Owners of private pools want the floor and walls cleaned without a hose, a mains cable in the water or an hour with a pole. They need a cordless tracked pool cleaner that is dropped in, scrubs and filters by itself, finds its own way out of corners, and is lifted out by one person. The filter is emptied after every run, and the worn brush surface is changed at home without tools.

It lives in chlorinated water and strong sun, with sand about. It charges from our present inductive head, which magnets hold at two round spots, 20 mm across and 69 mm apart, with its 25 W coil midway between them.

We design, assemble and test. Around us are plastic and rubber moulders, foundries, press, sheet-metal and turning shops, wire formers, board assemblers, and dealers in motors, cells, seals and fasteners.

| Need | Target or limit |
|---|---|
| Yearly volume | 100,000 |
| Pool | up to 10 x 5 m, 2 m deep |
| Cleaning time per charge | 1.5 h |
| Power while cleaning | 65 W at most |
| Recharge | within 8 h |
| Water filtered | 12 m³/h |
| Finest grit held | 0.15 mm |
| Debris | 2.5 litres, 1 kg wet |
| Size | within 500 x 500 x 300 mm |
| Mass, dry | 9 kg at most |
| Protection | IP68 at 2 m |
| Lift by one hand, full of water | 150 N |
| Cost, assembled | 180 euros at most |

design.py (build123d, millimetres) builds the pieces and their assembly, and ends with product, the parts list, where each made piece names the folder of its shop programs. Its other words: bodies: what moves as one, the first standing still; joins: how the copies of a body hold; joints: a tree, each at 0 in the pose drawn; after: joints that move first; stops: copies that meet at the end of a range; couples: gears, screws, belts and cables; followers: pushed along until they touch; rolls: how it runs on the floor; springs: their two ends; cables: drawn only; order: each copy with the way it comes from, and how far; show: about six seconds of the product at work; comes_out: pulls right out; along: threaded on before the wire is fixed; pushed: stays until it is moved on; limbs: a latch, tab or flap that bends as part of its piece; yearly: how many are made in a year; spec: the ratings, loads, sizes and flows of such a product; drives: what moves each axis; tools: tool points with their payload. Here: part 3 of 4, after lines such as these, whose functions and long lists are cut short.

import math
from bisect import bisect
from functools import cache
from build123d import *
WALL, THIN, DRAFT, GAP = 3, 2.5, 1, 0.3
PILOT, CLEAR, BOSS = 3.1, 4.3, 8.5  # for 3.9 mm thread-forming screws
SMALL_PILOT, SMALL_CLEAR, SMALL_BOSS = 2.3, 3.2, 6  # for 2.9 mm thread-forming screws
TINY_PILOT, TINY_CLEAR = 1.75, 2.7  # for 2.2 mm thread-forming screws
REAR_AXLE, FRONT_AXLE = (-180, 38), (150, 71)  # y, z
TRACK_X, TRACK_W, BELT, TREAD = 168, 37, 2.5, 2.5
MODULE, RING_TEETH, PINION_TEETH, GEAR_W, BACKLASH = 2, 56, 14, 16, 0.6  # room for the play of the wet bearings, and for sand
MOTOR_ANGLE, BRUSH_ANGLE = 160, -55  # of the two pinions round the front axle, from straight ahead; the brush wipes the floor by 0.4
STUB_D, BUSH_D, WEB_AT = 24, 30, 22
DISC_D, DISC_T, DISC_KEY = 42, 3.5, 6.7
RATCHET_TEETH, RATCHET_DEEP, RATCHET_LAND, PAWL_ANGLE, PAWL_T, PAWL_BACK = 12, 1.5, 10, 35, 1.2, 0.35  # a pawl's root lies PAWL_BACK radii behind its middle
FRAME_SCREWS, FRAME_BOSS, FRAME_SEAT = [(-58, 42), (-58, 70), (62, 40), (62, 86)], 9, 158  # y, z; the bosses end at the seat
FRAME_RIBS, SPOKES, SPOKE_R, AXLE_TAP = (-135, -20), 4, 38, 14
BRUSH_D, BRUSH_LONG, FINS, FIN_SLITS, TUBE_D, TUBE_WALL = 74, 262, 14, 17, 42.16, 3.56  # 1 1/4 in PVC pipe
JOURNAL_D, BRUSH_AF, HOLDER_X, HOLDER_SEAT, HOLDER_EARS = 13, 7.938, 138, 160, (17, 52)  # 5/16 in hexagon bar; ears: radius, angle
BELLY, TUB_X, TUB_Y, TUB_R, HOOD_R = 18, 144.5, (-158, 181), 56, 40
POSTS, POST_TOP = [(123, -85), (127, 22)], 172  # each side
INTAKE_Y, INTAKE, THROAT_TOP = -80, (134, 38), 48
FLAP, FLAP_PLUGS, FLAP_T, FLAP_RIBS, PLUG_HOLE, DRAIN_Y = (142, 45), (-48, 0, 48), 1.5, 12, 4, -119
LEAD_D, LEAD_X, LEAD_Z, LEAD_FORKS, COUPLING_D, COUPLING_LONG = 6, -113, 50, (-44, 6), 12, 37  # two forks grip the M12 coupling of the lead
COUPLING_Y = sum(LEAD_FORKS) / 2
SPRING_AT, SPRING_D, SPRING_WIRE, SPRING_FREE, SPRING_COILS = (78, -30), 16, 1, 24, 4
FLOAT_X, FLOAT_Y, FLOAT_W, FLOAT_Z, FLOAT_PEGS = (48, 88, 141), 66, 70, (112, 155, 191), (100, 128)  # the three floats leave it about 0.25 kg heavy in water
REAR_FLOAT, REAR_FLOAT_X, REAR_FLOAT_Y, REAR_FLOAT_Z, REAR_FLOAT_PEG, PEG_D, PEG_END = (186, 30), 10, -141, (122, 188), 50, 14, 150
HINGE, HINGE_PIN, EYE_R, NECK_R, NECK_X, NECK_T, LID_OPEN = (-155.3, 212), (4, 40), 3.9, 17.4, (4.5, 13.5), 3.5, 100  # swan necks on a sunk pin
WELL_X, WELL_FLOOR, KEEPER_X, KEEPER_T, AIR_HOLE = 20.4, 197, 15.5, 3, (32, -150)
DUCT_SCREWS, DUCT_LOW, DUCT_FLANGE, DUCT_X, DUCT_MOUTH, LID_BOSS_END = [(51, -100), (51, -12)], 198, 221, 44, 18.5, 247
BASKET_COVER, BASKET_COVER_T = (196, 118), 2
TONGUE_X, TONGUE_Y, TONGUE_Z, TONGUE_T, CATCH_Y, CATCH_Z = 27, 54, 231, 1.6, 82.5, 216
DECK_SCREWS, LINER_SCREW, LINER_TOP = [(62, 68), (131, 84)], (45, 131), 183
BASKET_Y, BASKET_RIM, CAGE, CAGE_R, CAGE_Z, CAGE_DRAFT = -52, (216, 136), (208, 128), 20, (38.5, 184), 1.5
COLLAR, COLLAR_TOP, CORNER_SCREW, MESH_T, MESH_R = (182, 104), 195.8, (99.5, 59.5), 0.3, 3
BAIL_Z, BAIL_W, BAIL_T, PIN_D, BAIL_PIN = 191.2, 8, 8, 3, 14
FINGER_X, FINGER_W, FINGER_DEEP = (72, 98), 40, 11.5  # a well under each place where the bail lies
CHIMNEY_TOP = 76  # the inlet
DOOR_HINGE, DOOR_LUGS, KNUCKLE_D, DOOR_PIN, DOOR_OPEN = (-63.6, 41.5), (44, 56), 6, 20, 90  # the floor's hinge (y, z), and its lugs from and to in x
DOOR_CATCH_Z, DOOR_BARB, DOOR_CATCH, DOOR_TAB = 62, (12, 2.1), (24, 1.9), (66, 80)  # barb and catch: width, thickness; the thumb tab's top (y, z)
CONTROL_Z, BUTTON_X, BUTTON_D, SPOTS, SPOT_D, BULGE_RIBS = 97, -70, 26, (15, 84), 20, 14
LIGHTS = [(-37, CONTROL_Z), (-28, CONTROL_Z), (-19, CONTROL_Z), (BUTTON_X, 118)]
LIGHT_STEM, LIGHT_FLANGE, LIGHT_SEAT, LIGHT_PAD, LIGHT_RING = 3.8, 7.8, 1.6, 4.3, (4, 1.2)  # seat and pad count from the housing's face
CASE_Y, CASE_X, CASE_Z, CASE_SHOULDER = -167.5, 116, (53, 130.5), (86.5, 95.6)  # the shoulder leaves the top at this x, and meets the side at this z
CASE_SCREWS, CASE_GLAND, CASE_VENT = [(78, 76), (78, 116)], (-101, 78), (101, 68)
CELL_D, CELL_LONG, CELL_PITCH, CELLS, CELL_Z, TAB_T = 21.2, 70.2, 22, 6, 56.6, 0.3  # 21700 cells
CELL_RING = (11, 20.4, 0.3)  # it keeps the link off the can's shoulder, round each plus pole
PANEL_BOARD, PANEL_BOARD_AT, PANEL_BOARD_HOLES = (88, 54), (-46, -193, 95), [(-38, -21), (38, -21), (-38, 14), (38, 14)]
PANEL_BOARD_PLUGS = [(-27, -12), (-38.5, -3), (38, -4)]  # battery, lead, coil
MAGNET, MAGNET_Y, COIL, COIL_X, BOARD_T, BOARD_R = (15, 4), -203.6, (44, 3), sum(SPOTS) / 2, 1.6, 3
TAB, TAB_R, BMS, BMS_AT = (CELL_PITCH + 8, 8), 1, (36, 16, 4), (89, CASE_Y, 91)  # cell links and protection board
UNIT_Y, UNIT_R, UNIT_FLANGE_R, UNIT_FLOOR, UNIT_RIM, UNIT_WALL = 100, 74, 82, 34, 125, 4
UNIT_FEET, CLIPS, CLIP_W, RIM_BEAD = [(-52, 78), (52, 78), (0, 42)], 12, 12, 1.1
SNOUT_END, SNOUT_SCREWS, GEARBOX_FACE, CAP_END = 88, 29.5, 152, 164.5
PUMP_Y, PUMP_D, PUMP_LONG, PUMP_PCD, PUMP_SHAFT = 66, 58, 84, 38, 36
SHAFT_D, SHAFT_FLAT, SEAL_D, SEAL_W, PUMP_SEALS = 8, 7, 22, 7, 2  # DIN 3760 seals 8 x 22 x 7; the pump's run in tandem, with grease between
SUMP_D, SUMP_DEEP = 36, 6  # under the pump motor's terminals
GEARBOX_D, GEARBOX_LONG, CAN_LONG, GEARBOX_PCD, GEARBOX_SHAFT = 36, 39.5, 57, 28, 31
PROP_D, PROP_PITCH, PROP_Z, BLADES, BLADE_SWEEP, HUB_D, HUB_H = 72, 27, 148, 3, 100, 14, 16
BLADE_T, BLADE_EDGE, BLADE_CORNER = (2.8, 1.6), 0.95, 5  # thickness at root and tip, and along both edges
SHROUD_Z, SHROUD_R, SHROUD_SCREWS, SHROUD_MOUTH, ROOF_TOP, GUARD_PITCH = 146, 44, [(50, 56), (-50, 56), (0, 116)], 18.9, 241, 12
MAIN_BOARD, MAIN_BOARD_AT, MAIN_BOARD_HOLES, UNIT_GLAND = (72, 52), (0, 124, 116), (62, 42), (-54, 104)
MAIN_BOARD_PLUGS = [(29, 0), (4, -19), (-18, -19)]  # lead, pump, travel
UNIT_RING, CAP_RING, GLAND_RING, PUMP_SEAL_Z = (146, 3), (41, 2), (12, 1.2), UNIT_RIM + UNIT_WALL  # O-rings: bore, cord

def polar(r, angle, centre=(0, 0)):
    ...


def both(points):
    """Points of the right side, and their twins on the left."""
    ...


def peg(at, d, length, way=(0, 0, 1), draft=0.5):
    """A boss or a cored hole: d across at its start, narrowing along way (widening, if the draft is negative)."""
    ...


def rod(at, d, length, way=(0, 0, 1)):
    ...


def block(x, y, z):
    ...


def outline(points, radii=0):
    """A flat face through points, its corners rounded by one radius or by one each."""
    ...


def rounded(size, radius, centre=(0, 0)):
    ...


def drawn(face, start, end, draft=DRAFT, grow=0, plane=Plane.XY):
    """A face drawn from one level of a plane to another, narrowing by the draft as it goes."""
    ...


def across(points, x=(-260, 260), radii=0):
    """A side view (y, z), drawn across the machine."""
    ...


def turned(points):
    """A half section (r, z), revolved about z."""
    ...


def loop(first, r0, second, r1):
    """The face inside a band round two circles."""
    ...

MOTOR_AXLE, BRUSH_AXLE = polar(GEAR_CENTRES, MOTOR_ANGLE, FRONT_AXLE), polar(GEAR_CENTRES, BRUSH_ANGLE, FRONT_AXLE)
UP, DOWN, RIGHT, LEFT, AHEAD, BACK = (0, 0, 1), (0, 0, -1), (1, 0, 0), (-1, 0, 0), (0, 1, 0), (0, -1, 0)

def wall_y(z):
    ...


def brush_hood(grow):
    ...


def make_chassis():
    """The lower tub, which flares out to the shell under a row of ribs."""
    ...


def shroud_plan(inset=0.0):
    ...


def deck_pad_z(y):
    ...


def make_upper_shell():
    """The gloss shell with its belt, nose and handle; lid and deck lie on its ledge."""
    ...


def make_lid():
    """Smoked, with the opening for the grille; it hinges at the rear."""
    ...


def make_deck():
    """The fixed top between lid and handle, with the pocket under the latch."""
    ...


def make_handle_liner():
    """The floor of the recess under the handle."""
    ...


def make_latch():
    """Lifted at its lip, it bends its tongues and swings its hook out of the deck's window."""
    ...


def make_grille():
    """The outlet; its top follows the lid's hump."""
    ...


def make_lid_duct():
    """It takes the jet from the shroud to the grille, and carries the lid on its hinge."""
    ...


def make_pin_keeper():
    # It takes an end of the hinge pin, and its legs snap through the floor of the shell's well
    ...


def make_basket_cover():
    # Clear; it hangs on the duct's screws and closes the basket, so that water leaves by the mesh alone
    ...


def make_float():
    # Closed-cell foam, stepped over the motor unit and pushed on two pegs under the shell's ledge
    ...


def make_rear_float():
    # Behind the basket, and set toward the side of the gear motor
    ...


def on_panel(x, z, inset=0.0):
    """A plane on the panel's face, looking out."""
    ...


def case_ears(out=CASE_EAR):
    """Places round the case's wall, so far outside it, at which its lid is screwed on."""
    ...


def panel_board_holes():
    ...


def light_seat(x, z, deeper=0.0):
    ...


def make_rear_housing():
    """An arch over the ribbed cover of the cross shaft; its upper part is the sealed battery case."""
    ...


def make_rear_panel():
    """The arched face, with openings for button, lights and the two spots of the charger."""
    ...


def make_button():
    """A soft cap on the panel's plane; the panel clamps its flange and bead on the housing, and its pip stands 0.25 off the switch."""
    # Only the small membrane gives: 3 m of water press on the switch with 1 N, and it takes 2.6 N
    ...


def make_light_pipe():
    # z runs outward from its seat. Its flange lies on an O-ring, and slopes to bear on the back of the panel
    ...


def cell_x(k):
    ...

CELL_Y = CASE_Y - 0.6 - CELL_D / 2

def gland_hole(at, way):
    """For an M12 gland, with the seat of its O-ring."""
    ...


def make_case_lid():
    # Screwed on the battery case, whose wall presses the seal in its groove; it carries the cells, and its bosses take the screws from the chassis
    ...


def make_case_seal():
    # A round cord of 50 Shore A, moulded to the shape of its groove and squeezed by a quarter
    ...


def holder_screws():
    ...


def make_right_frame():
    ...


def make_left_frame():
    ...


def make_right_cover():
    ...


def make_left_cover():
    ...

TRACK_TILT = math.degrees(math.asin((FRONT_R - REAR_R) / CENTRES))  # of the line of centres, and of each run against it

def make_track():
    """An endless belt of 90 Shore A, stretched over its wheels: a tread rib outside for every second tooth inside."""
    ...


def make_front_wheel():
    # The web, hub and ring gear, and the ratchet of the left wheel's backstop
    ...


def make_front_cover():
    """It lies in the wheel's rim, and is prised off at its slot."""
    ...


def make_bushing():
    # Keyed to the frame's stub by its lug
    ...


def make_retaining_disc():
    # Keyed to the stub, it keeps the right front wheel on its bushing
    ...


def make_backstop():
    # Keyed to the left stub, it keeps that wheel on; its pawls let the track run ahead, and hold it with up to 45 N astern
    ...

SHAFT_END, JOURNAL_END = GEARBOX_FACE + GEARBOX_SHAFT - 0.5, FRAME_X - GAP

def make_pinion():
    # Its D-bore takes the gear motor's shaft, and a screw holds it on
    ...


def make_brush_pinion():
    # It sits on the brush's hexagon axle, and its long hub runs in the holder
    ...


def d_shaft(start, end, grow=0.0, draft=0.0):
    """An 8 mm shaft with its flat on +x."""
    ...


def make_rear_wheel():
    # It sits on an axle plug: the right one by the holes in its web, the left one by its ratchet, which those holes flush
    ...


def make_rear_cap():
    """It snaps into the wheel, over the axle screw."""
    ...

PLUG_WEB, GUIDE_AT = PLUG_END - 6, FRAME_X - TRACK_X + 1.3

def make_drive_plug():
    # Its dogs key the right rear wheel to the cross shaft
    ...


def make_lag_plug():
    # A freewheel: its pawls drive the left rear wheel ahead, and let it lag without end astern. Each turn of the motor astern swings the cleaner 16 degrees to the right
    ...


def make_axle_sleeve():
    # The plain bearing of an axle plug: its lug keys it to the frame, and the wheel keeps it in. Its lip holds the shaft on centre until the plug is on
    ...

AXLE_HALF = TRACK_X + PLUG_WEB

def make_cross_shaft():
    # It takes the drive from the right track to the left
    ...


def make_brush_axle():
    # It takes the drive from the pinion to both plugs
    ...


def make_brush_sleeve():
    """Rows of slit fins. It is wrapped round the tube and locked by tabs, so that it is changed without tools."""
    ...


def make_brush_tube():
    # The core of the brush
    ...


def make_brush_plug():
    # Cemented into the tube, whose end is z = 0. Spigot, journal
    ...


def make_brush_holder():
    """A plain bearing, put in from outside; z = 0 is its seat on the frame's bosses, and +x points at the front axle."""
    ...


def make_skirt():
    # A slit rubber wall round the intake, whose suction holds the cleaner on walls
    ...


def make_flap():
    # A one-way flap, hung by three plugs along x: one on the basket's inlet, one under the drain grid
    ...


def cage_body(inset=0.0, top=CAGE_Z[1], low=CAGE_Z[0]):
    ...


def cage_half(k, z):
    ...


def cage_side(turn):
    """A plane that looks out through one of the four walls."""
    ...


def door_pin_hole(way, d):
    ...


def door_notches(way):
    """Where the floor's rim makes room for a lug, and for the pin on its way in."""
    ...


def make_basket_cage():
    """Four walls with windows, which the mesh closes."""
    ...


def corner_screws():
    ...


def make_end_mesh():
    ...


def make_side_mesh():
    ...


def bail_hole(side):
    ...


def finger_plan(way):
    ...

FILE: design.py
def make_basket_rim():
    """Screwed on the cage at its corners; the bail hinges on its collar, which steps in round two wells where a finger gets under the bail."""
    z = CAGE_Z[1]
    collar, low = drawn(rounded(COLLAR, 12), z + WALL, COLLAR_TOP), z + WALL - FINGER_DEEP
    with BuildPart() as part:
        add(drawn(rounded(BASKET_RIM, 10), z, z + WALL, 0))
        add(collar)
        add(drawn(rounded(COLLAR, 12), z, COLLAR_TOP, -0.5, -THIN - 0.4), mode=Mode.SUBTRACT)
        add([rod((x, y, z), SMALL_CLEAR, WALL) for x, y in corner_screws()], mode=Mode.SUBTRACT)
        for s in (1, -1):  # the finger wells
            add([drawn(finger_plan(s), z, low - THIN, DRAFT, THIN), drawn(finger_plan(s), z, COLLAR_TOP, DRAFT, THIN) & drawn(rounded(COLLAR, 12), z, COLLAR_TOP, 0, -1)])
            add(drawn(finger_plan(s), COLLAR_TOP, low), mode=Mode.SUBTRACT)
        for s in (1, -1):  # the bail's pins are pressed in here
            add(drawn(rounded((7, 3.4), 0.8, (0, s * (COLLAR[1] / 2 - 3.6))), COLLAR_TOP - 0.5, z, -0.5))
            add(bail_hole(s), mode=Mode.SUBTRACT)
    return part.part


def bail_band(low, high, grow=0.0):
    plan = rounded((COLLAR[0] + 3.5, COLLAR[1] + 1.6), 13)
    outer = drawn(plan, low, high, DRAFT, BAIL_W + grow)
    return outer - drawn(plan, low, high, -DRAFT, -grow)


def bail_eye(side):
    return rod((0, side * COLLAR[1] / 2, 0), PIN_D + 0.25, 12, (0, side, 0))


def make_bail():
    """Folded flat round the collar; z = 0 is its hinge."""
    r = BAIL_T / 2
    with BuildPart() as part:
        add([bail_band(0, r), bail_band(0, -r)])
        add(across([(-99, -9), (99, -9), (99, 9), (-99, 9)], (-200, 0)), mode=Mode.SUBTRACT)
        groove = lambda way: drawn(rounded((COLLAR[0] + 3.5, COLLAR[1] + 1.6), 13), way * 1.2, way * r, -DRAFT, BAIL_W - 2.2) - drawn(rounded((COLLAR[0] + 3.5, COLLAR[1] + 1.6), 13), way * 1.2, way * r, DRAFT, 2.2)
        add([groove(way) & drawn(rounded((200, 200), 1, (105, 0)), way * 1, way * 5, -DRAFT) for way in (1, -1)], mode=Mode.SUBTRACT)
        for s in (1, -1):
            add(rod((0, s * (COLLAR[1] / 2 + 1), 0), BAIL_T - 0.4, BAIL_W - 0.4, (0, s, 0)))
            add(bail_eye(s), mode=Mode.SUBTRACT)
    return part.part


FLAP_Y = INTAKE_Y + INTAKE[1] / 2 - 1.5


def catch_line(out):
    """The floor's catch seen from the side, so far out from its inner face: it follows the cage, and leans away from it to a thumb tab."""
    bend, (y, z) = DOOR_CATCH_Z + 4, DOOR_TAB
    return [(cage_half(1, CAGE_Z[0]) + GAP + out, CAGE_Z[0]), (cage_half(1, bend) + GAP + out, bend), (y - 0.2 + out, z - 5), (y + out, z)]


def make_basket_floor():
    """A door for emptying, hinged at the rear and latched at the front; its inlet stands over the chassis's throat."""
    z, (y, pin), r, (wide, thick) = CAGE_Z[0], DOOR_HINGE, KNUCKLE_D / 2, DOOR_CATCH
    with BuildPart() as part:
        add(cage_body(-2.3, z + 3, z - THIN))
        add(cage_body(-GAP, z + 3, z), mode=Mode.SUBTRACT)
        # the inlet, with a shelf for its flap
        add(inlet(0))
        add(inlet(THIN), mode=Mode.SUBTRACT)
        add(drawn(rounded((INTAKE[0] - 2, INTAKE[1] - 6), 4, (0, INTAKE_Y - BASKET_Y - 3.5)), CHIMNEY_TOP - WALL, CHIMNEY_TOP, 0), mode=Mode.SUBTRACT)
        add([rod((x, FLAP_Y - BASKET_Y, CHIMNEY_TOP - WALL), PLUG_HOLE, WALL) for x in FLAP_PLUGS], mode=Mode.SUBTRACT)
        for way in (1, -1):  # a knuckle outside each lug
            x = sorted(way * x for x in (DOOR_LUGS[1] + GAP, DOOR_LUGS[0] + DOOR_PIN))
            add([rod((x[0], y, pin), KNUCKLE_D, x[1] - x[0], RIGHT), across([(y - 2.2, pin - 2), (y + 1.4, z - THIN), (y + 2.9, z - THIN), (y + 2.9, pin)], x)])
            add([*door_notches(way), door_pin_hole(way, PIN_D + 0.25)], mode=Mode.SUBTRACT)
        add(across(catch_line(0) + catch_line(thick)[::-1]) & drawn(rounded((wide, 40), 0, (0, DOOR_TAB[0])), z, DOOR_TAB[1]))
        add(catch_eye(), mode=Mode.SUBTRACT)
    return part.part


def catch_eye():
    return drawn(rounded((DOOR_BARB[0] + 1.4, 7), 0.5, (0, DOOR_CATCH_Z - 3.45)), cage_half(1, CAGE_Z[0]), DOOR_TAB[0], 0, plane=cage_side(90))


def inlet(inset):
    return drawn(rounded(INTAKE, 5, (0, INTAKE_Y - BASKET_Y)), CAGE_Z[0] - THIN - inset, CHIMNEY_TOP - inset * WALL / THIN, DRAFT, 2 * THIN + 0.65 - inset)


# ================================================================ motor unit
def unit_body(inset):
    """The tub's bowl, which steps up over the brush."""
    bowl = peg((0, UNIT_Y, UNIT_RIM + inset), 2 * (UNIT_R - inset), UNIT_RIM - UNIT_FLOOR, DOWN, DRAFT)
    return (bowl.fillet(9 - inset, bowl.faces().sort_by(Axis.Z)[0].edges()) - brush_hood(WALL + 1 + inset)).solid()


def sump(inset):
    return peg((0, PUMP_Y, UNIT_FLOOR + inset + 1), SUMP_D + 2 * (UNIT_WALL - inset), SUMP_DEEP + 1, DOWN, 20)


def snout_screws():
    return [polar(SNOUT_SCREWS, a, MOTOR_AXLE) for a in range(45, 360, 90)]


def snout_bore(start=55):
    return peg((SNOUT_END, *MOTOR_AXLE), GEARBOX_D + 2.6, SNOUT_END - start, LEFT)


def ring_groove(bore, cord, z, way):
    """A face seal's groove: the ring is squeezed by a quarter, and fills three quarters of it."""
    inner, outer, deep = bore / 2 - 0.2 * cord, bore / 2 + 1.2 * cord, way * 0.76 * cord
    return turned([(inner - 0.05, z), (inner, z + deep), (outer, z + deep), (outer + 0.05, z)])


def make_motor_tub():
    # The dry housing, with a snout for the gear motor, a sump under the pump motor and three feet
    with BuildPart() as part:
        add(unit_body(0))
        r, z = UNIT_FLANGE_R, UNIT_RIM
        add(turned([(60, z), (r, z), (r - 0.1, z - UNIT_WALL), (60, z - UNIT_WALL - 0.44)]).moved(Location((0, UNIT_Y, 0))))
        add(peg((SNOUT_END, *MOTOR_AXLE), GEARBOX_D + 11.5, 34, LEFT, -0.5))
        add([peg((SNOUT_END, *p), BOSS, 34, LEFT, -0.5) for p in snout_screws()])
        add([drawn(rounded((2 * SNOUT_SCREWS, 2.4), 0), SNOUT_END - 0.5, 54, -0.5, plane=Plane((0, *MOTOR_AXLE), (0, 1, s), RIGHT)) for s in (1, -1)])
        add([peg((x, y, BELLY + WALL), BOSS, UNIT_FLOOR - BELLY - WALL + 1, draft=-0.5) for x, y in UNIT_FEET])
        add(sump(0))
        add([unit_body(UNIT_WALL), snout_bore(), sump(UNIT_WALL)], mode=Mode.SUBTRACT)
        add(ring_groove(*UNIT_RING, UNIT_RIM, -1).moved(Location((0, UNIT_Y, 0))), mode=Mode.SUBTRACT)
        add([peg((SNOUT_END, *p), PILOT + 0.15, 22.5 if p[0] > MOTOR_AXLE[0] else 16, LEFT) for p in snout_screws()] + [peg((x, y, BELLY + WALL), PILOT + 0.1, 13) for x, y in UNIT_FEET], mode=Mode.SUBTRACT)
    return part.part


def gearbox_screws():
    return [polar(GEARBOX_PCD / 2, a) for a in range(45, 360, 90)]


def make_drive_cap():
    """A cup that holds the gearbox and its shaft seal; z = 0 is the face that seals on the tub's snout."""
    face, end = GEARBOX_FACE - SNOUT_END, CAP_END - SNOUT_END
    with BuildPart() as part:
        with BuildSketch():
            Circle(GEARBOX_D / 2 + 7.5)
            add([loop((0, 0), 9, polar(SNOUT_SCREWS, a), 5) for a in range(45, 360, 90)])
        extrude(amount=WALL)
        add(peg((0, 0, end), 42.6, end, DOWN, -0.6))
        add(peg((0, 0, end - THIN), GEARBOX_D + 0.3, end - THIN, DOWN, -0.6), mode=Mode.SUBTRACT)
        add(peg((0, 0, face), SEAL_D + 4.6, end - face - 1, draft=-0.5))
        add([peg((*p, face), SMALL_BOSS + 0.4, end - face - 1, draft=-0.5) for p in gearbox_screws()])
        add([rod((0, 0, face), SEAL_D, end - face - THIN), peg((0, 0, face), SEAL_D + 0.25, end - face - THIN - SEAL_W, draft=1.5), rod((0, 0, face), SHAFT_D + 1.5, 20), *[peg((*p, face), SMALL_CLEAR + 0.25, end - face) for p in gearbox_screws()]], mode=Mode.SUBTRACT)
        add([ring_groove(*CAP_RING, 0, 1), *[rod((*polar(SNOUT_SCREWS, a), 0), CLEAR, 5) for a in range(45, 360, 90)]], mode=Mode.SUBTRACT)
    return part.part


def pump_screws():
    return [polar(PUMP_PCD / 2, a, (0, PUMP_Y)) for a in (0, 180)]


def clip_angles():
    return [360 * (k + 0.5) / CLIPS for k in range(CLIPS)]


def main_board_pattern():
    return [(i * MAIN_BOARD_HOLES[0] / 2, j * MAIN_BOARD_HOLES[1] / 2) for i in (-1, 1) for j in (-1, 1)]


def main_board_holes():
    return [(MAIN_BOARD_AT[0] + x, MAIN_BOARD_AT[1] + y) for x, y in main_board_pattern()]

def make_motor_lid():
    # It carries the pump motor, its seals, the main board and the shroud
    r, z, top = UNIT_FLANGE_R, UNIT_RIM, UNIT_RIM + UNIT_WALL
    pilot, seat, deep = UNIT_R - UNIT_WALL - 2 * GAP, SEAL_D / 2, PUMP_SEALS * SEAL_W
    with BuildPart() as part:
        add(turned([(0, z), (pilot - 2.2, z), (pilot - 2, z - 5), (pilot - 0.8, z - 5), (pilot - 0.1, z - 4), (pilot, z), (r, z), (r - 0.1, top + RIM_BEAD), (r - 1.7, top + RIM_BEAD), (r - 2, top), (0, top)]).moved(Location((0, UNIT_Y, 0))))
        add(peg((0, PUMP_Y, top), SEAL_D + 5.8, deep + 0.8, draft=DRAFT))
        add([peg((x, y, SHROUD_Z), BOSS, SHROUD_Z - top, DOWN, -0.5) for x, y in SHROUD_SCREWS])
        add([peg((x, y, MAIN_BOARD_AT[2]), SMALL_BOSS, z - MAIN_BOARD_AT[2], draft=-0.5) for x, y in main_board_holes()])
        add([drawn(rounded((2, 48), 0, (x, 138)), top, top + 5) for x in (-20, 20)])  # stiffening ribs
        guides = [drawn(rounded((5, 1.6), 0, (r - 3.4, way * (CLIP_W / 2 + 1.05))), top - 0.5, top + 2.8) for way in (1, -1)]  # they keep each clip in its place
        add([Pos(0, UNIT_Y) * Rot(0, 0, angle) * guide for angle in clip_angles() for guide in guides])
        add(Pos(0, PUMP_Y, top) * turned([(0, 0), (seat, 0), (seat, SEAL_W), (seat + 0.07, deep), (seat + 0.6, deep + 1), (0, deep + 1)]), mode=Mode.SUBTRACT)
        add([rod((0, PUMP_Y, z), 16.1, UNIT_WALL), *gland_hole((*UNIT_GLAND, top), DOWN), *[rod((x, y, z), CLEAR, UNIT_WALL) for x, y in pump_screws()]], mode=Mode.SUBTRACT)
        add([peg((x, y, SHROUD_Z), PILOT + 0.15, 17, DOWN) for x, y in SHROUD_SCREWS] + [peg((x, y, MAIN_BOARD_AT[2]), SMALL_PILOT + 0.1, 9.5) for x, y in main_board_holes()], mode=Mode.SUBTRACT)
    return part.part


def make_rim_clip():
    """It grips the flanges of tub and lid, and snaps over the lid's bead; z runs along the rim, and y = 0 is their joint."""
    t = UNIT_WALL
    upper = [(0.2, t + RIM_BEAD + 0.05), (-1.95, t + RIM_BEAD + 0.05), (-2.25, t), (-3.6, t), (-6, t + 1.5), (-6, t + 2.7), (2.8, t + 3.5)]
    lower = [(2.8, -t - 2.8), (-6, -t - 2.2), (-6, -t - 0.8), (-5, -t - 0.1), (0.2, -t)]
    with BuildPart() as part:
        add(drawn(outline(upper + lower), 0, CLIP_W / 2, 0.5))
        mirror(about=Plane.XY)
    return part.part


def shroud_flange(z):
    with BuildSketch(Plane.XY.offset(z)) as plan:
        add(shroud_plan())
        add([loop((0, PUMP_Y), 16, p, 5) for p in SHROUD_SCREWS])
        with Locations(*SHROUD_SCREWS):
            Circle(CLEAR / 2, mode=Mode.SUBTRACT)
    return Solid.extrude(plan.sketch.face(), (0, 0, THIN))


def make_throat_ring():
    # It closes round the propeller's tips; the fins under it keep fingers out
    bore, z = PROP_D + 2, SHROUD_Z
    with BuildPart() as part:
        add(shroud_flange(z))
        add(peg((0, PUMP_Y, z), bore + 2 * THIN, 17))
        fin = drawn(rounded((4, 1.4), 0, (SHROUD_R - 2.6, 0)), z - 12, z, -0.5)
        add([Pos(0, PUMP_Y) * Rot(0, 0, angle) * fin for angle in range(0, 360, 18)])
        add(Pos(0, PUMP_Y) * turned([(0, z), (bore / 2 + 2, z), (bore / 2 + 0.15, z + 2), (bore / 2, z + 17), (0, z + 17)]), mode=Mode.SUBTRACT)
    return part.part


def under_roof(inset):
    """The shroud's roof turns the jet back and up into the lid's duct."""
    return across([(10, ROOF_TOP - inset), (28 - inset * 0.36, ROOF_TOP - inset), (115, 168 - inset * 1.3), (115, 100), (10, 100)], radii=[0, 12 - inset, 0, 0, 0])


def shroud_body(inset):
    return (drawn(shroud_plan(inset), SHROUD_Z + THIN, 250) & under_roof(inset)).solid()


def shroud_mouth():
    y = SHROUD_MOUTH + THIN + 1
    return across([(0, DUCT_LOW + THIN), (y, DUCT_LOW + THIN), (y + 1, 250), (0, 250)])


def make_shroud():
    # An elbow over the propeller; the vanes in its mouth straighten the jet and keep fingers out
    with BuildPart() as part:
        add([shroud_flange(SHROUD_Z + THIN), shroud_body(0)])
        add(shroud_body(THIN), mode=Mode.SUBTRACT)
        vanes = [drawn(rounded((1.2, 12), 0, ((k - 2.5) * GUARD_PITCH, SHROUD_MOUTH + 8)), DUCT_LOW - 6, 250, -0.5) for k in range(6)]
        add([vane & under_roof(THIN / 2) for vane in vanes])
        add(shroud_mouth(), mode=Mode.SUBTRACT)
    return part.part


def blade_section(u):
    """A blade's section along a radius; u runs from -1 to 1 over its chord. It lies on a left-handed helix, and thins toward both edges."""
    angle = u * BLADE_SWEEP / 2
    root, tip = ((BLADE_EDGE + (t - BLADE_EDGE) * (1 - u * u)) / 2 for t in BLADE_T)
    z, inner, outer = HUB_H / 2 - angle * PROP_PITCH / 360, HUB_D / 2 - 1, PROP_D / 2 - BLADE_CORNER * u**6
    return Wire.make_polygon([(*polar(r, angle), z + h) for r, h in ((inner, -root), (outer, -tip), (outer, tip), (inner, root))])


def make_propeller():
    # Keyed by the shaft's flat. Turning anticlockwise, seen from above, it lifts 14.5 m3/h against 4.7 kPa, and takes 0.10 N m beside the seals' 0.02
    with BuildPart() as part:
        add(peg((0, 0, 0), HUB_D + 0.3, HUB_H))
        blade = Solid.make_loft([blade_section(k / 8) for k in range(-8, 9)])
        add([blade.rotate(Axis.Z, 360 * k / BLADES) for k in range(BLADES)])
        add([d_shaft(0, UNIT_RIM + PUMP_SHAFT - PROP_Z, 0.05, 0.3), rod((0, 0, 0), CLEAR, HUB_H)], mode=Mode.SUBTRACT)
    return part.part


def board(size, holes, clear):
    with BuildPart() as part:
        with BuildSketch():
            RectangleRounded(*size, BOARD_R)
            with Locations(*holes):
                Circle(clear / 2, mode=Mode.SUBTRACT)
        extrude(amount=BOARD_T)
    return part.part


def make_main_board():
    return board(MAIN_BOARD, main_board_pattern(), SMALL_CLEAR)


def make_panel_board():
    return board(PANEL_BOARD, PANEL_BOARD_HOLES, TINY_CLEAR)


def make_cell_link():
    with BuildPart() as part:
        with BuildSketch():
            RectangleRounded(*TAB, TAB_R)
        extrude(amount=TAB_T)
    return part.part


# ================================================================ bought parts
def screw(d, length, head, high, pointed):
    """A pan-head screw with a cross recess; the shank points down from z = 0."""
    tip = [(0.1 * d, -length), (d / 2, 0.8 * d - length)] if pointed else [(0.39 * d, -length), (d / 2, 0.12 * d - length)]
    with BuildPart() as part:
        add(turned([(0, -length), *tip, (d / 2, 0), (head / 2, 0), (head / 2, 0.5 * high), (0.42 * head, 0.83 * high), (0.3 * head, high), (0, high)]))
        with BuildSketch(Plane.XY.offset(high)):
            Rectangle(0.52 * head, 0.12 * head)
            Rectangle(0.12 * head, 0.52 * head)
        extrude(amount=-0.6 * high, mode=Mode.SUBTRACT)
    return part.part


def ring(bore, outside, thick):
    with BuildPart() as part:
        Cylinder(outside / 2, thick, align=(Align.CENTER, Align.CENTER, Align.MIN))
        if bore:
            Hole(bore / 2)
    return part.part


def dowel(d, length):
    with BuildPart() as part:
        Cylinder(d / 2, length, align=(Align.CENTER, Align.CENTER, Align.MIN))
        chamfer(part.edges().filter_by(GeomType.CIRCLE), d / 10)
    return part.part


SPRING_FITTED = CAGE_Z[0] - THIN - BELLY - WALL


def make_basket_spring():
    return ring(SPRING_D - 2 * SPRING_WIRE, SPRING_D, SPRING_FITTED)


def o_ring(bore, cord):
    with BuildPart() as part:
        Torus((bore + cord) / 2, cord / 2)
    return part.part


def make_shaft_seal():
    r, h, w = SHAFT_D / 2, (SEAL_D - SHAFT_D) / 2, SEAL_W
    case = [(0.93, 0), (1, 0.1), (1, 0.9), (0.93, 1), (0.76, 1), (0.72, 0.95), (0.72, 0.28)]
    lip = [(0.3, 0.28), (0.25, 0.42), (0.3, 0.56), (0.3, 0.76), (0.36, 0.8), (0.36, 0.88), (0.3, 0.95), (0.23, 0.95), (0, 0.72), (0.205, 0.28), (0.22, 0)]
    with BuildPart() as part:
        add(turned([(r + a * h, b * w) for a, b in case] + [(r + a * w, b * w) for a, b in lip]))
    return part.part


def make_gearbox():
    with BuildPart() as part:
        add(rod((0, 0, 0), GEARBOX_D, GEARBOX_LONG, DOWN))
        chamfer(part.edges().filter_by(GeomType.CIRCLE), 0.4)
        add(rod((0, 0, 0), SEAL_D - 0.1, 2.5))  # centring boss
        add([rod((*p, 0), 3, 7, DOWN) for p in gearbox_screws()] + [rod((0, 0, -7), SHAFT_D + 0.1, 10)], mode=Mode.SUBTRACT)
    return part.part


def make_drive_motor():
    end = -GEARBOX_LONG - CAN_LONG
    with BuildPart() as part:
        add(rod((0, 0, end), GEARBOX_D - 0.2, CAN_LONG))
        fillet(part.edges().group_by(Axis.Z)[0], 1)
        add([rod((0, 0, end), 11.5, 2, DOWN), *[block((x - 0.25, x + 0.25), (-1.6, 1.6), (end - 6, end)) for x in (-12, 12)]])  # rear bearing, terminals
    return part.part


def motor_shaft(low, long, flat):
    """A stainless shaft with a flat, tapped M4 at its end."""
    with BuildPart() as part:
        add(rod((0, 0, -low), SHAFT_D, low + long))
        chamfer(part.edges().group_by(Axis.Z)[-1], 0.6)
        add([block((SHAFT_FLAT - SHAFT_D / 2, 9), (-9, 9), (long - flat, long)), rod((0, 0, long), 4, 11, DOWN)], mode=Mode.SUBTRACT)
    return part.part


def make_drive_shaft():
    return motor_shaft(7, GEARBOX_SHAFT - 0.5, GEARBOX_FACE + GEARBOX_SHAFT - TRACK_X + 1.7)


def make_pump_motor():
    with BuildPart() as part:
        add(turned([(0, -PUMP_LONG), (PUMP_D / 2 - 2, -PUMP_LONG), (PUMP_D / 2, 2 - PUMP_LONG), (PUMP_D / 2, -9), (PUMP_D / 2 - 0.5, -8.5), (PUMP_D / 2, -8), (PUMP_D / 2, 0), (8, 0), (8, 3), (0, 3)]))
        add([block((x - 0.4, x + 0.4), (-2.4, 2.4), (-PUMP_LONG - 3, -PUMP_LONG)) for x in (-12, 12)])  # terminals
        add([rod((x, y - PUMP_Y, 0), 4, 8, DOWN) for x, y in pump_screws()] + [rod((0, 0, -20), SHAFT_D + 0.1, 30)], mode=Mode.SUBTRACT)
    return part.part


def make_pump_shaft():
    return motor_shaft(20, PUMP_SHAFT, UNIT_RIM + PUMP_SHAFT - PROP_Z + 0.2)


def make_gland():
    with BuildPart() as part:
        add(turned([(0, -8), (6, -8), (6, 5.5), (8.35, 5.5), (8.35, 16), (6, 22), (0, 22)]))
        with BuildSketch():
            RegularPolygon(7.5, 6, major_radius=False)
        extrude(amount=3.5)
        Hole(3.1)
    return part.part


def make_relief_valve():
    # Its flap and spring are left out
    with BuildPart() as part:
        with BuildSketch():
            RegularPolygon(7.5, 6, major_radius=False)
        extrude(amount=2.5)
        add([rod((0, 0, 0), 12, 8, DOWN), peg((0, 0, 2.5), 14, 2, draft=20)])
        add([rod((0, 0, 0), 8, 8, DOWN), *[rod((*polar(4.5, a), 4.5), 2, 2, DOWN) for a in range(0, 360, 60)]], mode=Mode.SUBTRACT)
    return part.part


def make_gland_nut():
    with BuildPart() as part:
        with BuildSketch():
            RegularPolygon(7.5, 6, major_radius=False)
        extrude(amount=4)
        Hole(6)
    return part.part


def coupling_half(ring_long):
    # A moulded M12 plug or socket, its mating face on z = 0; it is moulded over the lead; its contacts and thread are left out
    with BuildPart() as part:
        add(turned([(0, 0), (7.25, 0), (7.25, ring_long), (COUPLING_D / 2, ring_long), (COUPLING_D / 2, COUPLING_LONG - 8), (LEAD_D / 2 + 1, COUPLING_LONG), (0, COUPLING_LONG)]))
        Hole(LEAD_D / 2)
    return part.part


def make_cell():
    with BuildPart() as part:
        add(rod((0, 0, 0), CELL_D, CELL_LONG - CELL_RING[2]))
        chamfer(part.edges().filter_by(GeomType.CIRCLE), 0.4)
        add(rod((0, 0, CELL_LONG), 10, 1, DOWN))  # the plus pole
    return part.part


def make_protection_board():
    with BuildPart() as part:
        Box(BMS[0], BMS[1], 1.2, align=(Align.CENTER, Align.CENTER, Align.MIN))
        with Locations((0, 0, 1.2)):
            with GridLocations(11, 1, 3, 1):
                Box(8, 10, BMS[2] - 1.2, align=(Align.CENTER, Align.CENTER, Align.MIN))
    return part.part


# ================================================================ assembly
def facing(at, way):
    """A place whose z runs along way."""
    return Plane(at, z_dir=way).location


def on_axle(side, axle, out=0.0, turn=0.0):
    """A place on a cross axle: side is 1 or -1, out counts from the track's inner edge, and x points turn degrees above straight ahead."""
    return Plane((side * (TRACK_X + out), *axle), (0, *polar(1, turn)), (side, 0, 0)).location


def meshing(angle):
    """The turn of a pinion that stands at this angle in the ring gear."""
    return angle + (TRACK_TILT - angle) * RING_TEETH / PINION_TEETH


def on_cage(turn):
    z = (CAGE_Z[0] + CAGE_Z[1]) / 2 + 2
    return Pos(0, BASKET_Y) * cage_side(turn).location * Pos(0, z, cage_half(turn // 90 % 2, z) - THIN) * Rot(CAGE_DRAFT, 0, 0) * Pos(0, 0, -MESH_T)


def on_cell(k):
    """Every second cell stands on its head."""
    return Pos(cell_x(k), CELL_Y, CELL_Z + k % 2 * CELL_LONG) * Rot(k % 2 * 180, 0, 0)


def on_rim(angle):
    return Plane((*polar(UNIT_FLANGE_R, angle, (0, UNIT_Y)), UNIT_RIM), polar(1, angle), polar(1, angle - 90)).location


SIDES, HEAD_R = (1, -1), 3.7
MOTOR_TURN, BRUSH_TURN = meshing(MOTOR_ANGLE), meshing(BRUSH_ANGLE)
FREEWHEEL_AT, BACKSTOP_AT = on_axle(-1, REAR_AXLE, 0, TRACK_TILT), on_axle(-1, FRONT_AXLE, WEB_AT + WALL + GAP)

if __name__ == "__main__":
    track, front_wheel, rear_wheel, flap, cell = make_track(), make_front_wheel(), make_rear_wheel(), make_flap(), make_cell()
    front_cover, rear_cap, bushing, axle_sleeve, pin_keeper = make_front_cover(), make_rear_cap(), make_bushing(), make_axle_sleeve(), make_pin_keeper()
    brush_plug, brush_holder, rim_clip, light_pipe, cell_link, foam_float = make_brush_plug(), make_brush_holder(), make_rim_clip(), make_light_pipe(), make_cell_link(), make_float()
    end_mesh, side_mesh, basket_spring, shaft_seal, gland, gland_nut = make_end_mesh(), make_side_mesh(), make_basket_spring(), make_shaft_seal(), make_gland(), make_gland_nut()
    tapping = {length: screw(3.9, length, 7.4, 3.24, True) for length in (13, 16)}
    small = {length: screw(2.9, length, 5.5, 2.41, True) for length in (9.5, 13)}
    m4, m3 = {length: screw(4, length, 8, 3.1, False) for length in (10, 12)}, screw(3, 18, 5.6, 2.4, False)
    basket = Pos(0, BASKET_Y)
    gearmotor = on_axle(1, MOTOR_AXLE, GEARBOX_FACE - TRACK_X)
    assembly = Compound(children=[
        Location() * make_chassis(),  # Chassis-1
        Pos(0, INTAKE_Y, BELLY) * make_skirt(),  # Skirt-1
        Pos(0, DRAIN_Y, BELLY) * flap,  # Flap-1
        *[Pos(x, y, BELLY + WALL) * basket_spring for x, y in both([SPRING_AT])],  # Basket spring
        # side frames and running gear
        Location() * make_right_frame(),  # Right frame-1
        Location() * make_left_frame(),  # Left frame-1
        *[on_axle(s, p, FRAME_SEAT + THIN - TRACK_X) * tapping[13] for s in SIDES for p in FRAME_SCREWS],  # Frame screw
        Location() * make_right_cover(),  # Right cover-1
        Location() * make_left_cover(),  # Left cover-1
        *[on_axle(s, REAR_AXLE, 0, TRACK_TILT) * track for s in SIDES],  # Track
        *[on_axle(s, FRONT_AXLE, 0, 90 - 90 * s) * bushing for s in SIDES],  # Bushing
        *[on_axle(s, FRONT_AXLE, 0, TRACK_TILT) * front_wheel for s in SIDES],  # Front wheel
        on_axle(1, FRONT_AXLE, WEB_AT + WALL + GAP) * make_retaining_disc(),  # Retaining disc-1
        BACKSTOP_AT * make_backstop(),  # Backstop-1
        *[on_axle(s, FRONT_AXLE, WEB_AT + WALL + GAP + DISC_T) * tapping[16] for s in SIDES],  # Wheel screw
        *[on_axle(s, FRONT_AXLE, 0, TRACK_TILT + 180 / SPOKES) * front_cover for s in SIDES],  # Front cover
        *[on_axle(s, REAR_AXLE, 0, 90) * axle_sleeve for s in SIDES],  # Axle sleeve
        Pos(0, *REAR_AXLE) * Rot(TRACK_TILT, 0, 0) * make_cross_shaft(),  # Cross shaft-1
        on_axle(1, REAR_AXLE, 0, TRACK_TILT) * make_drive_plug(),  # Drive plug-1
        FREEWHEEL_AT * make_lag_plug(),  # Lag plug-1
        *[on_axle(s, REAR_AXLE, 0, TRACK_TILT) * rear_wheel for s in SIDES],  # Rear wheel
        *[on_axle(s, REAR_AXLE, PLUG_WEB + WALL) * m4[12] for s in SIDES],  # Axle screw
        *[on_axle(s, REAR_AXLE) * rear_cap for s in SIDES],  # Rear cap
        # brush
        on_axle(1, BRUSH_AXLE, -TRACK_X, 180 / FINS - 90) * make_brush_sleeve(),  # Brush sleeve-1
        on_axle(1, BRUSH_AXLE, -TRACK_X) * make_brush_tube(),  # Brush tube-1
        *[on_axle(s, BRUSH_AXLE, BRUSH_LONG / 2 - TRACK_X, BRUSH_TURN) * brush_plug for s in SIDES],  # Brush plug
        *[on_axle(s, BRUSH_AXLE, HOLDER_SEAT - TRACK_X, BRUSH_ANGLE + 180) * brush_holder for s in SIDES],  # Brush holder
        *[on_axle(s, p, HOLDER_SEAT + THIN - TRACK_X) * tapping[13] for s in SIDES for p in holder_screws()],  # Holder screw
        Pos(0, *BRUSH_AXLE) * Rot(BRUSH_TURN, 0, 0) * make_brush_axle(),  # Brush axle-1
        on_axle(1, MOTOR_AXLE, 0, MOTOR_TURN) * make_pinion(),  # Pinion-1
        on_axle(1, BRUSH_AXLE, 0, BRUSH_TURN) * make_brush_pinion(),  # Brush pinion-1
        *[on_axle(1, axle, GEAR_W + 1) * m4[12] for axle in (MOTOR_AXLE, BRUSH_AXLE)],  # Pinion screw
        on_axle(-1, BRUSH_AXLE, JOURNAL_END - TRACK_X) * ring(4.3, 12, 1),  # Brush washer-1
        on_axle(-1, BRUSH_AXLE, JOURNAL_END + 1 - TRACK_X) * m4[12],  # Brush screw-1
        # motor unit
        Location() * make_motor_tub(),  # Motor tub-1
        *[facing((x, y, BELLY), DOWN) * tapping[13] for x, y in UNIT_FEET],  # Unit screw
        on_axle(1, MOTOR_AXLE, SNOUT_END - TRACK_X) * make_drive_cap(),  # Drive cap-1
        on_axle(1, MOTOR_AXLE, SNOUT_END - TRACK_X + 0.38 * CAP_RING[1]) * o_ring(*CAP_RING),  # Cap ring-1
        *[on_axle(1, p, SNOUT_END + WALL - TRACK_X) * tapping[16] for p in snout_screws()],  # Cap screw
        on_axle(1, MOTOR_AXLE, CAP_END - THIN - SEAL_W - TRACK_X) * shaft_seal,  # Shaft seal-1
        gearmotor * make_gearbox(),  # Gearbox-1
        gearmotor * make_drive_motor(),  # Drive motor-1
        gearmotor * Rot(0, 0, MOTOR_TURN) * make_drive_shaft(),  # Drive shaft-1
        *[gearmotor * Pos(*p, CAP_END - GEARBOX_FACE) * ring(3.1, 7.5, 1) for p in gearbox_screws()],  # Gearbox washer
        *[gearmotor * Pos(*p, CAP_END - GEARBOX_FACE + 1) * m3 for p in gearbox_screws()],  # Gearbox screw
        Pos(0, UNIT_Y, UNIT_RIM - 0.38 * UNIT_RING[1]) * o_ring(*UNIT_RING),  # Lid ring-1
        Location() * make_motor_lid(),  # Motor lid-1
        *[on_rim(angle) * rim_clip for angle in clip_angles()],  # Rim clip
        *[Pos(0, PUMP_Y, PUMP_SEAL_Z + k * SEAL_W) * shaft_seal for k in range(PUMP_SEALS)],  # Shaft seal
        Pos(0, PUMP_Y, UNIT_RIM) * make_pump_motor(),  # Pump motor-1
        Pos(0, PUMP_Y, UNIT_RIM) * make_pump_shaft(),  # Pump shaft-1
        *[Pos(x, y, PUMP_SEAL_Z) * ring(4.1, 9, 1) for x, y in pump_screws()],  # Pump washer
        *[Pos(x, y, PUMP_SEAL_Z + 1) * m4[10] for x, y in pump_screws()],  # Pump screw
        Pos(0, PUMP_Y, PROP_Z) * make_propeller(),  # Propeller-1
        Pos(0, PUMP_Y, PROP_Z + HUB_H) * m4[12],  # Propeller screw-1
        Location() * make_throat_ring(),  # Throat ring-1
        Location() * make_shroud(),  # Shroud-1
        *[Pos(x, y, SHROUD_Z + 2 * THIN) * tapping[16] for x, y in SHROUD_SCREWS],  # Shroud screw
        Pos(*MAIN_BOARD_AT) * Rot(0, 180, 0) * make_main_board(),  # Main board-1
        *[facing((x, y, MAIN_BOARD_AT[2] - BOARD_T), DOWN) * small[9.5] for x, y in main_board_holes()],  # Board screw
        Pos(*UNIT_GLAND, PUMP_SEAL_Z - 0.38 * GLAND_RING[1]) * o_ring(*GLAND_RING),  # Gland ring-1
        Pos(*UNIT_GLAND, PUMP_SEAL_Z) * gland,  # Gland-1
        facing((*UNIT_GLAND, UNIT_RIM), DOWN) * gland_nut,  # Gland nut-1
        # rear housing with battery, charger and controls
        Location() * make_rear_housing(),  # Rear housing-1
        Location() * make_rear_panel(),  # Rear panel-1
        on_panel(BUTTON_X, CONTROL_Z).location * make_button(),  # Button-1
        *[Plane(light_seat(x, z), RIGHT, BACK).location * light_pipe for x, z in LIGHTS],  # Light pipe
        *[facing(light_seat(x, z, 0.38 * LIGHT_RING[1]), BACK) * o_ring(*LIGHT_RING) for x, z in LIGHTS],  # Light ring
        *[facing((x, MAGNET_Y, CONTROL_Z), AHEAD) * ring(0, *MAGNET) for x in SPOTS],  # Magnet
        on_panel(COIL_X, CONTROL_Z, 2 * THIN + COIL[1]).location * ring(0, *COIL),  # Charging coil-1
        Plane(PANEL_BOARD_AT, RIGHT, BACK).location * make_panel_board(),  # Panel board-1
        *[facing((x, PANEL_BOARD_AT[1], z), AHEAD) * screw(2.2, 6.5, 4.2, 1.83, True) for x, z in panel_board_holes()],  # Panel screw
        Location() * make_case_lid(),  # Case lid-1
        Location() * make_case_seal(),  # Case seal-1
        *[facing((x, CASE_Y + WALL, z), AHEAD) * small[13] for x, z in case_ears()],  # Case lid screw
        *[on_cell(k) * cell for k in range(CELLS)],  # Cell
        *[on_cell(k) * Pos(0, 0, CELL_LONG - CELL_RING[2]) * ring(*CELL_RING) for k in range(CELLS)],  # Cell ring
        *[Pos(cell_x(k - 0.5), CELL_Y, CELL_Z + CELL_LONG if k % 2 else CELL_Z - TAB_T) * cell_link for k in range(CELLS + 1)],  # Cell link
        Plane(BMS_AT, RIGHT, BACK).location * make_protection_board(),  # Protection board-1
        *[facing((x, CASE_Y + WALL - 0.38 * GLAND_RING[1], z), AHEAD) * o_ring(*GLAND_RING) for x, z in (CASE_GLAND, CASE_VENT)],  # Gland ring
        facing((CASE_GLAND[0], CASE_Y + WALL, CASE_GLAND[1]), AHEAD) * gland,  # Gland-2
        facing((CASE_VENT[0], CASE_Y + WALL, CASE_VENT[1]), AHEAD) * make_relief_valve(),  # Relief valve-1
        *[facing((x, CASE_Y, z), BACK) * gland_nut for x, z in (CASE_GLAND, CASE_VENT)],  # Gland nut
        *[facing((x, wall_y(z - HEAD_R - WALL) + WALL, z), AHEAD) * tapping[13] for x, z in both(CASE_SCREWS)],  # Case screw
        facing((LEAD_X, COUPLING_Y, LEAD_Z), BACK) * coupling_half(14),  # Lead socket-1
        facing((LEAD_X, COUPLING_Y, LEAD_Z), AHEAD) * coupling_half(9),  # Lead plug-1
        # shell and lid
        Location() * make_upper_shell(),  # Upper shell-1
        *[Pos(x, y, POST_TOP + WALL) * tapping[16] for x, y in both(POSTS)],  # Shell screw
        *[Pos(0, FLOAT_Y) * Rot(0, 0, turn) * foam_float for turn in (0, 180)],  # Float
        Pos(0, REAR_FLOAT_Y) * make_rear_float(),  # Rear float-1
        Location() * make_deck(),  # Deck-1
        *[facing((x, y, deck_pad_z(y)), DOWN) * small[13] for x, y in both(DECK_SCREWS)],  # Deck screw
        Location() * make_handle_liner(),  # Handle liner-1
        *[facing((x, y, LINER_TOP - THIN), DOWN) * small[13] for x, y in both([LINER_SCREW])],  # Liner screw
        Location() * make_lid(),  # Lid-1
        facing((-HINGE_PIN[1] / 2, *HINGE), RIGHT) * dowel(*HINGE_PIN),  # Hinge pin-1
        *[Plane((s * KEEPER_X, *HINGE), (0, s, 0), (s, 0, 0)).location * pin_keeper for s in SIDES],  # Pin keeper
        Location() * make_grille(),  # Grille-1
        Location() * make_lid_duct(),  # Lid duct-1
        Location() * make_basket_cover(),  # Basket cover-1
        *[facing((x, y, DUCT_FLANGE - BASKET_COVER_T), DOWN) * tapping[16] for x, y in both(DUCT_SCREWS)],  # Duct screw
        Location() * make_latch(),  # Latch-1
        *[facing((x, y, TONGUE_Z - TONGUE_T), DOWN) * small[9.5] for x, y in both([(TONGUE_X, TONGUE_Y)])],  # Latch screw
        # filter basket
        basket * make_basket_cage(),  # Basket cage-1
        *[on_cage(turn) * end_mesh for turn in (0, 180)],  # End mesh
        *[on_cage(turn) * side_mesh for turn in (90, 270)],  # Side mesh
        basket * make_basket_floor(),  # Basket floor-1
        *[basket * facing((s * DOOR_LUGS[0], *DOOR_HINGE), (s, 0, 0)) * dowel(PIN_D, DOOR_PIN) for s in SIDES],  # Floor pin
        Pos(0, FLAP_Y, CHIMNEY_TOP) * Rot(0, 180, 0) * flap,  # Flap-2
        basket * make_basket_rim(),  # Basket rim-1
        *[basket * Pos(x, y, CAGE_Z[1] + WALL) * small[9.5] for x, y in corner_screws()],  # Rim screw
        basket * Pos(0, 0, BAIL_Z) * make_bail(),  # Bail-1
        *[basket * facing((0, s * (COLLAR[1] / 2 + BAIL_W + 0.6), BAIL_Z), (0, -s, 0)) * dowel(PIN_D, BAIL_PIN) for s in SIDES],  # Bail pin
    ])


def copies(name, *numbers):
    return [f"{name}-{k}" for k in (range(1, numbers[0] + 1) if len(numbers) == 1 else numbers)]


def put(names, way=None, travel=30):
    return {"put": [names] if isinstance(names, str) else names, **({"from": list(way), "travel": travel} if way else {})}


def made(name, material, finish, **more):
    return {name: {"folder": name.lower().replace(" ", "_"), "material": material, "finish": finish, **more}}


def hinge(name, on, at, axis=LEFT, **more):
    return {"name": name, "type": "hinge", "on": on, "moves": name, "at": list(at), "axis": list(axis), **more}


def tapped(d, pitch, start, end):
    return {"male": False, "d": d, "pitch": pitch, "from": list(start), "to": list(end)}


def tapped_ends(left, right):
    return [tapped(4, 0.7, (x, 0, 0), (x + way * AXLE_TAP, 0, 0)) for x, way in ((left, 1), (right, -1))]


def wire(d, colour, *points):
    return {"d": d, "finish": f"{colour} rubber", "through": [["frame", list(at), list(way)] for at, way in points]}


def socket(k, pins, pin):
    """The mouth of a pin of socket k: three on the main board, then two under the panel board."""
    off = (pin - (pins - 1) / 2) * SOCKET_PITCH
    if k < 3:
        (x, y), (u, v, w) = MAIN_BOARD_PLUGS[k], MAIN_BOARD_AT
        return u - x - off * (k > 0), v + y + off * (k == 0), w - BOARD_T - SOCKET_H
    (x, z), (u, v, w) = PANEL_BOARD_PLUGS[k - 3], PANEL_BOARD_AT
    return u + x, v + SOCKET_H, w + z + off

def battery_wires():
    """Pack to protection board, its taps and thermistor, and on to the panel board; coil to panel board."""
    (x, y, z), end, low, under = BMS_AT, cell_x(CELLS - 0.5) + TAB[0] / 2 - 2, CELL_Z + 0.9, 66.4
    face, foot, head = y - 2.2, z - BMS[1] / 2 + 1.5, z + BMS[1] / 2 - 1.5
    wires = [wire(CORE_D, "red", ((end, CELL_Y, low), (1, 0, 0.3)), ((x - 3, CELL_Y, 72), UP), ((x - 3, face, foot), (0, 1, 0.7))),
             wire(CORE_D, "black", ((-end, CELL_Y - 2, low), (0, -1, 0.1)), ((-62, -194, low + 1.5), RIGHT), ((70, -194, low + 1.5), RIGHT), ((x + 1, face, foot), AHEAD)),
             wire(TAP_D, "yellow", ((cell_x(CELLS - 1) + CELL_D / 2 + 0.2, CELL_Y + 2, z), (1, 0.3, 0)), ((x - BMS[0] / 2 + 1.5, face, z), (0.3, 1, 0)))]
    for k in range(1, CELLS):
        start, run, pad = (CELL_Z + CELL_LONG - 0.2, 122.6 + k * 0.6, head) if k % 2 else (CELL_Z + 0.2, 60.5 + k * 0.6, foot)
        wires.append(wire(TAP_D, "white", ((cell_x(k - 0.5), CELL_Y - TAB[1] / 2, start), BACK), ((cell_x(k - 0.5) + 12, -191, run), RIGHT), ((60, -191, run), RIGHT), ((x - 16 + 1.5 * k, face, pad), AHEAD)))
    for pin, colour in enumerate(("red", "black", "yellow")):
        behind, mouth = -197 - 2.2 * pin, socket(3, 3, pin)
        wires.append(wire(CORE_D, colour, ((x + 5 + 4 * pin, face, foot), BACK), ((72, behind, under), LEFT), ((-80, behind, under), LEFT), ((-92 - 2.2 * pin, -187, under + 2), (0, 1, 0.3)),
                          ((-82, -176, 73 + 2.2 * pin), (1, 0, 1)), (mouth, (0.3, -1, 0.6))))
    return wires + [wire(TAP_D, "orange", ((COIL_X - COIL[0] / 2 + 3, -200, 86 - 2 * pin), LEFT), ((PANEL_BOARD_AT[0] + PANEL_BOARD_PLUGS[2][0] + 4, -197.5, 92 - 2 * pin), LEFT)) for pin in (0, 1)]


def lead_wires():
    """The jacketed lead from each gland to the coupling, its four cores at each end, and the pairs to the motors."""
    (a, b), (c, d) = CASE_GLAND, UNIT_GLAND
    start, end, joint = CASE_Y + WALL - 8, PUMP_SEAL_Z - 8, (LEAD_X, COUPLING_Y, LEAD_Z)
    wires = [wire(LEAD_D, "black", ((a, start, b), AHEAD), ((a, start + 30, b), AHEAD), ((-108, -100, 64), (-0.1, 1, -0.5)), ((LEAD_X, COUPLING_Y - COUPLING_LONG, LEAD_Z), AHEAD), (joint, AHEAD)),
             wire(LEAD_D, "black", (joint, AHEAD), ((LEAD_X, 60, LEAD_Z), AHEAD), ((LEAD_X, 112, 102), UP), ((LEAD_X, 112, 151), UP),
                  (((LEAD_X + c) / 2, 109, 178), RIGHT), ((c, d, end + 30), DOWN), ((c, d, end), DOWN))]
    for pin, colour in enumerate(("red", "black", "white", "blue")):
        u, v = polar(1.1, 90 * pin - 45)
        x, y, z = socket(4, 4, 3 - pin)
        way = Vector(x - a - u, 0, z - b - v) / 4  # an S of two half turns
        bends = [(Vector(a + u, y + 4, b + v) + way * k + Vector(0, k % 2 * (k - 2) * way.length), heading) for k, heading in enumerate((BACK, way, AHEAD, way, BACK))]
        wires.append(wire(CORE_D, colour, ((a + u, start, b + v), BACK), *bends, ((x, y, z), BACK)))
        wires.append(wire(CORE_D, colour, ((c + u, d + v, end), DOWN), ((-43, 110 + 3 * pin, 92), (1, 0.7, 0)), (socket(0, 4, pin), UP)))
    for pin, (colour, way) in enumerate((("red", 1), ("black", -1))):
        terminal = GEARBOX_FACE - GEARBOX_LONG - CAN_LONG - 5
        wires.append(wire(CORE_D, colour, (socket(1, 2, pin), DOWN), ((way * 10, 102, 49), DOWN), ((way * 12, 92, 39.4), BACK), ((way * 12, PUMP_Y + 2, 39.4), BACK)))
        wires.append(wire(CORE_D, colour, (socket(2, 2, pin), DOWN), ((-10, 132 - 4 * pin, 95), LEFT), ((-38, MOTOR_AXLE[0] + 6 - 4 * pin, 74), DOWN), ((-8, 112 - 4 * pin, 58), RIGHT), ((terminal, MOTOR_AXLE[0] - way * 12, MOTOR_AXLE[1]), RIGHT)))
    return wires


def pawl_limbs(name, copy, place, root, start, high):
    """The sprung blades of two pawls; each swings inward about its foot."""
    (x, y), foot = polar(root, PAWL_ANGLE), 2 - PAWL_BACK * root
    box = lambda way: [[f(way * (x - 1.6), way * (x + 1)), f(way * foot, way * (y + 1)), f(start - 0.1, start + high + 0.1)] for f in (min, max)]
    return [{"name": f"{name} pawl {k}", "of": copy, "box": box(way), "at": list((place * Pos(way * (x - PAWL_T / 2), way * foot, start)).position), "axis": list(LEFT), "range": [0, PAWL_LIFT]}
            for k, way in ((1, 1), (2, -1))]


def side_steps(k, name, out):
    """One side frame with its bearings."""
    return [put(f"{name.title()} frame-1", out, 70), put(copies("Frame screw", *range(4 * k - 3, 4 * k + 1)), out), put([f"Axle sleeve-{k}", f"Bushing-{k}"], out, 40)]


def track_steps(k, name, out, rear_axle, keeper, travel):
    """One track is stretched over both its wheels, and goes on with them and the rear wheel's journal."""
    return [{"group": f"{name} track", "steps": [put(f"Track-{k}"), put([f"Front wheel-{k}", f"Rear wheel-{k}"], out, 45), *rear_axle]}, put(f"@{name} track", out, travel), put(keeper, out),
            put([f"Wheel screw-{k}", *["Axle screw-2"] * (k - 1)], out), put([f"Front cover-{k}", f"Rear cap-{k}"], out), put(f"{name.title()} cover-1", out, 65)]


NAVY, TURQUOISE, GREY, WHITE, BLACK = "#171a2b plastic", "#35cfd0 plastic", "#4a4c52 plastic", "white plastic", "black plastic"
GEARMOTOR = "planetary gear motor 36 mm, 24 V, 120 rpm, 1.5 N m, 1.3 A, with a stainless shaft 8 x 30.5 tapped M4"
PUMP = "dc motor 58 x 84 mm, 24 V, 3450 rpm, 0.12 N m, 2.3 A, with a stainless shaft 8 x 36 tapped M4"
LATCH_LIFT, KEY_PRESS, FLAP_OPEN, DRAIN_OPEN, FLAP_ROOT, CATCH_LIFT, BASKET_LIFT, PAWL_LIFT = 7, 7, 50, 20, 4, 7, 330, 7
FLAP_LEAF = [[-FLAP[0], -FLAP[1], -FLAP_T - WALL], [FLAP[0], -FLAP_ROOT, FLAP_T]]
CORE_D, TAP_D, SOCKET_PITCH, SOCKET_H = 1.5, 1, 3.96, 10.5  # 0.5 and 0.14 mm2; JST VH plugs

product = {
    "name": "Cordless tracked pool cleaner",
    "yearly": 100000,
    "pieces": {
        **{name: entry for material, finish, names in (
            ("ASA", NAVY, ("Chassis", "Upper shell", "Deck", "Rear housing", "Case lid", "Right frame", "Left frame", "Right cover", "Left cover", "Front cover", "Rear cap")),
            ("ASA", TURQUOISE, ("Rear panel", "Grille", "Lid duct", "Handle liner")),
            ("PC", "#2c2e36 translucent plastic", ("Lid",)), ("PC", "clear", ("Light pipe", "Basket cover")),
            ("acetal (POM)", TURQUOISE, ("Latch",)), ("acetal (POM)", NAVY, ("Front wheel", "Rear wheel", "Brush holder")),
            ("acetal (POM)", WHITE, ("Pinion", "Brush pinion", "Retaining disc", "Backstop", "Bushing", "Axle sleeve", "Drive plug", "Lag plug", "Rim clip", "Pin keeper")),
            ("PA6-GF30", BLACK, ("Propeller",)),
            ("PBT-GF30", BLACK, ("Motor tub", "Motor lid", "Drive cap")), ("PP", BLACK, ("Shroud", "Throat ring", "Basket cage")),
            ("ABS", WHITE, ("Basket rim", "Basket floor", "Bail")), ("fabric", "white", ("End mesh", "Side mesh")),
            ("TPU", GREY, ("Track",)), ("rubber EPDM", "black rubber", ("Case seal",)), ("TPE", BLACK, ("Skirt", "Flap")), ("TPE", "#8b8d90 plastic", ("Button",)),
            ("TPE", GREY, ("Brush sleeve",)),
            ("PVC", GREY, ("Brush tube", "Brush plug")), ("foam", "white", ("Float", "Rear float")), ("nickel silver", "nickel", ("Cell link",)),
            ("stainless steel 304", "stainless steel", ("Basket spring",)), ("FR4", "green", ("Main board", "Panel board")),
        ) for piece in names for name, entry in made(piece, material, finish).items()},
        **made("Cross shaft", "stainless steel 316", "stainless steel", threads=tapped_ends(-AXLE_HALF, AXLE_HALF)),
        **made("Brush axle", "stainless steel 316", "stainless steel", threads=tapped_ends(-JOURNAL_END, SHAFT_END)),
        # The M3 and M4 screws come with a locking patch on their threads
        **{name: {"bought": size, "finish": "stainless steel", "material": "stainless steel 316"} for size, names in {
            "TAPPING 3.9x16": ("Wheel screw", "Cap screw", "Shroud screw", "Shell screw", "Duct screw"),
            "TAPPING 3.9x13": ("Frame screw", "Unit screw", "Case screw", "Holder screw"), "TAPPING 2.9x13": ("Deck screw", "Liner screw", "Case lid screw"),
            "TAPPING 2.9x9.5": ("Board screw", "Latch screw", "Rim screw"), "TAPPING 2.2x6.5": ("Panel screw",),
            "ISO7045 M4x12": ("Axle screw", "Pinion screw", "Brush screw", "Propeller screw"), "ISO7045 M4x10": ("Pump screw",), "ISO7045 M3x18": ("Gearbox screw",),
            "ISO2338 {}x{}".format(*HINGE_PIN): ("Hinge pin",)}.items() for name in names},
        **{name: {"bought": size, "finish": "stainless steel", "material": "stainless steel 316", "grams": grams} for name, size, grams in (
            ("Brush washer", "large washer ISO 7093 M4, 12 x 1, stainless", 0.8),
            ("Bail pin", f"grooved pin ISO 8741, {PIN_D} x {BAIL_PIN}, stainless", 0.8),  # its grooves are left out
            ("Floor pin", f"grooved pin ISO 8741, {PIN_D} x {DOOR_PIN}, stainless", 1.1),
            ("Gearbox washer", "bonded seal M3, 7.5 x 1, nitrile lip in stainless", 0.2), ("Pump washer", "bonded seal M4, 9 x 1, nitrile lip in stainless", 0.3))},
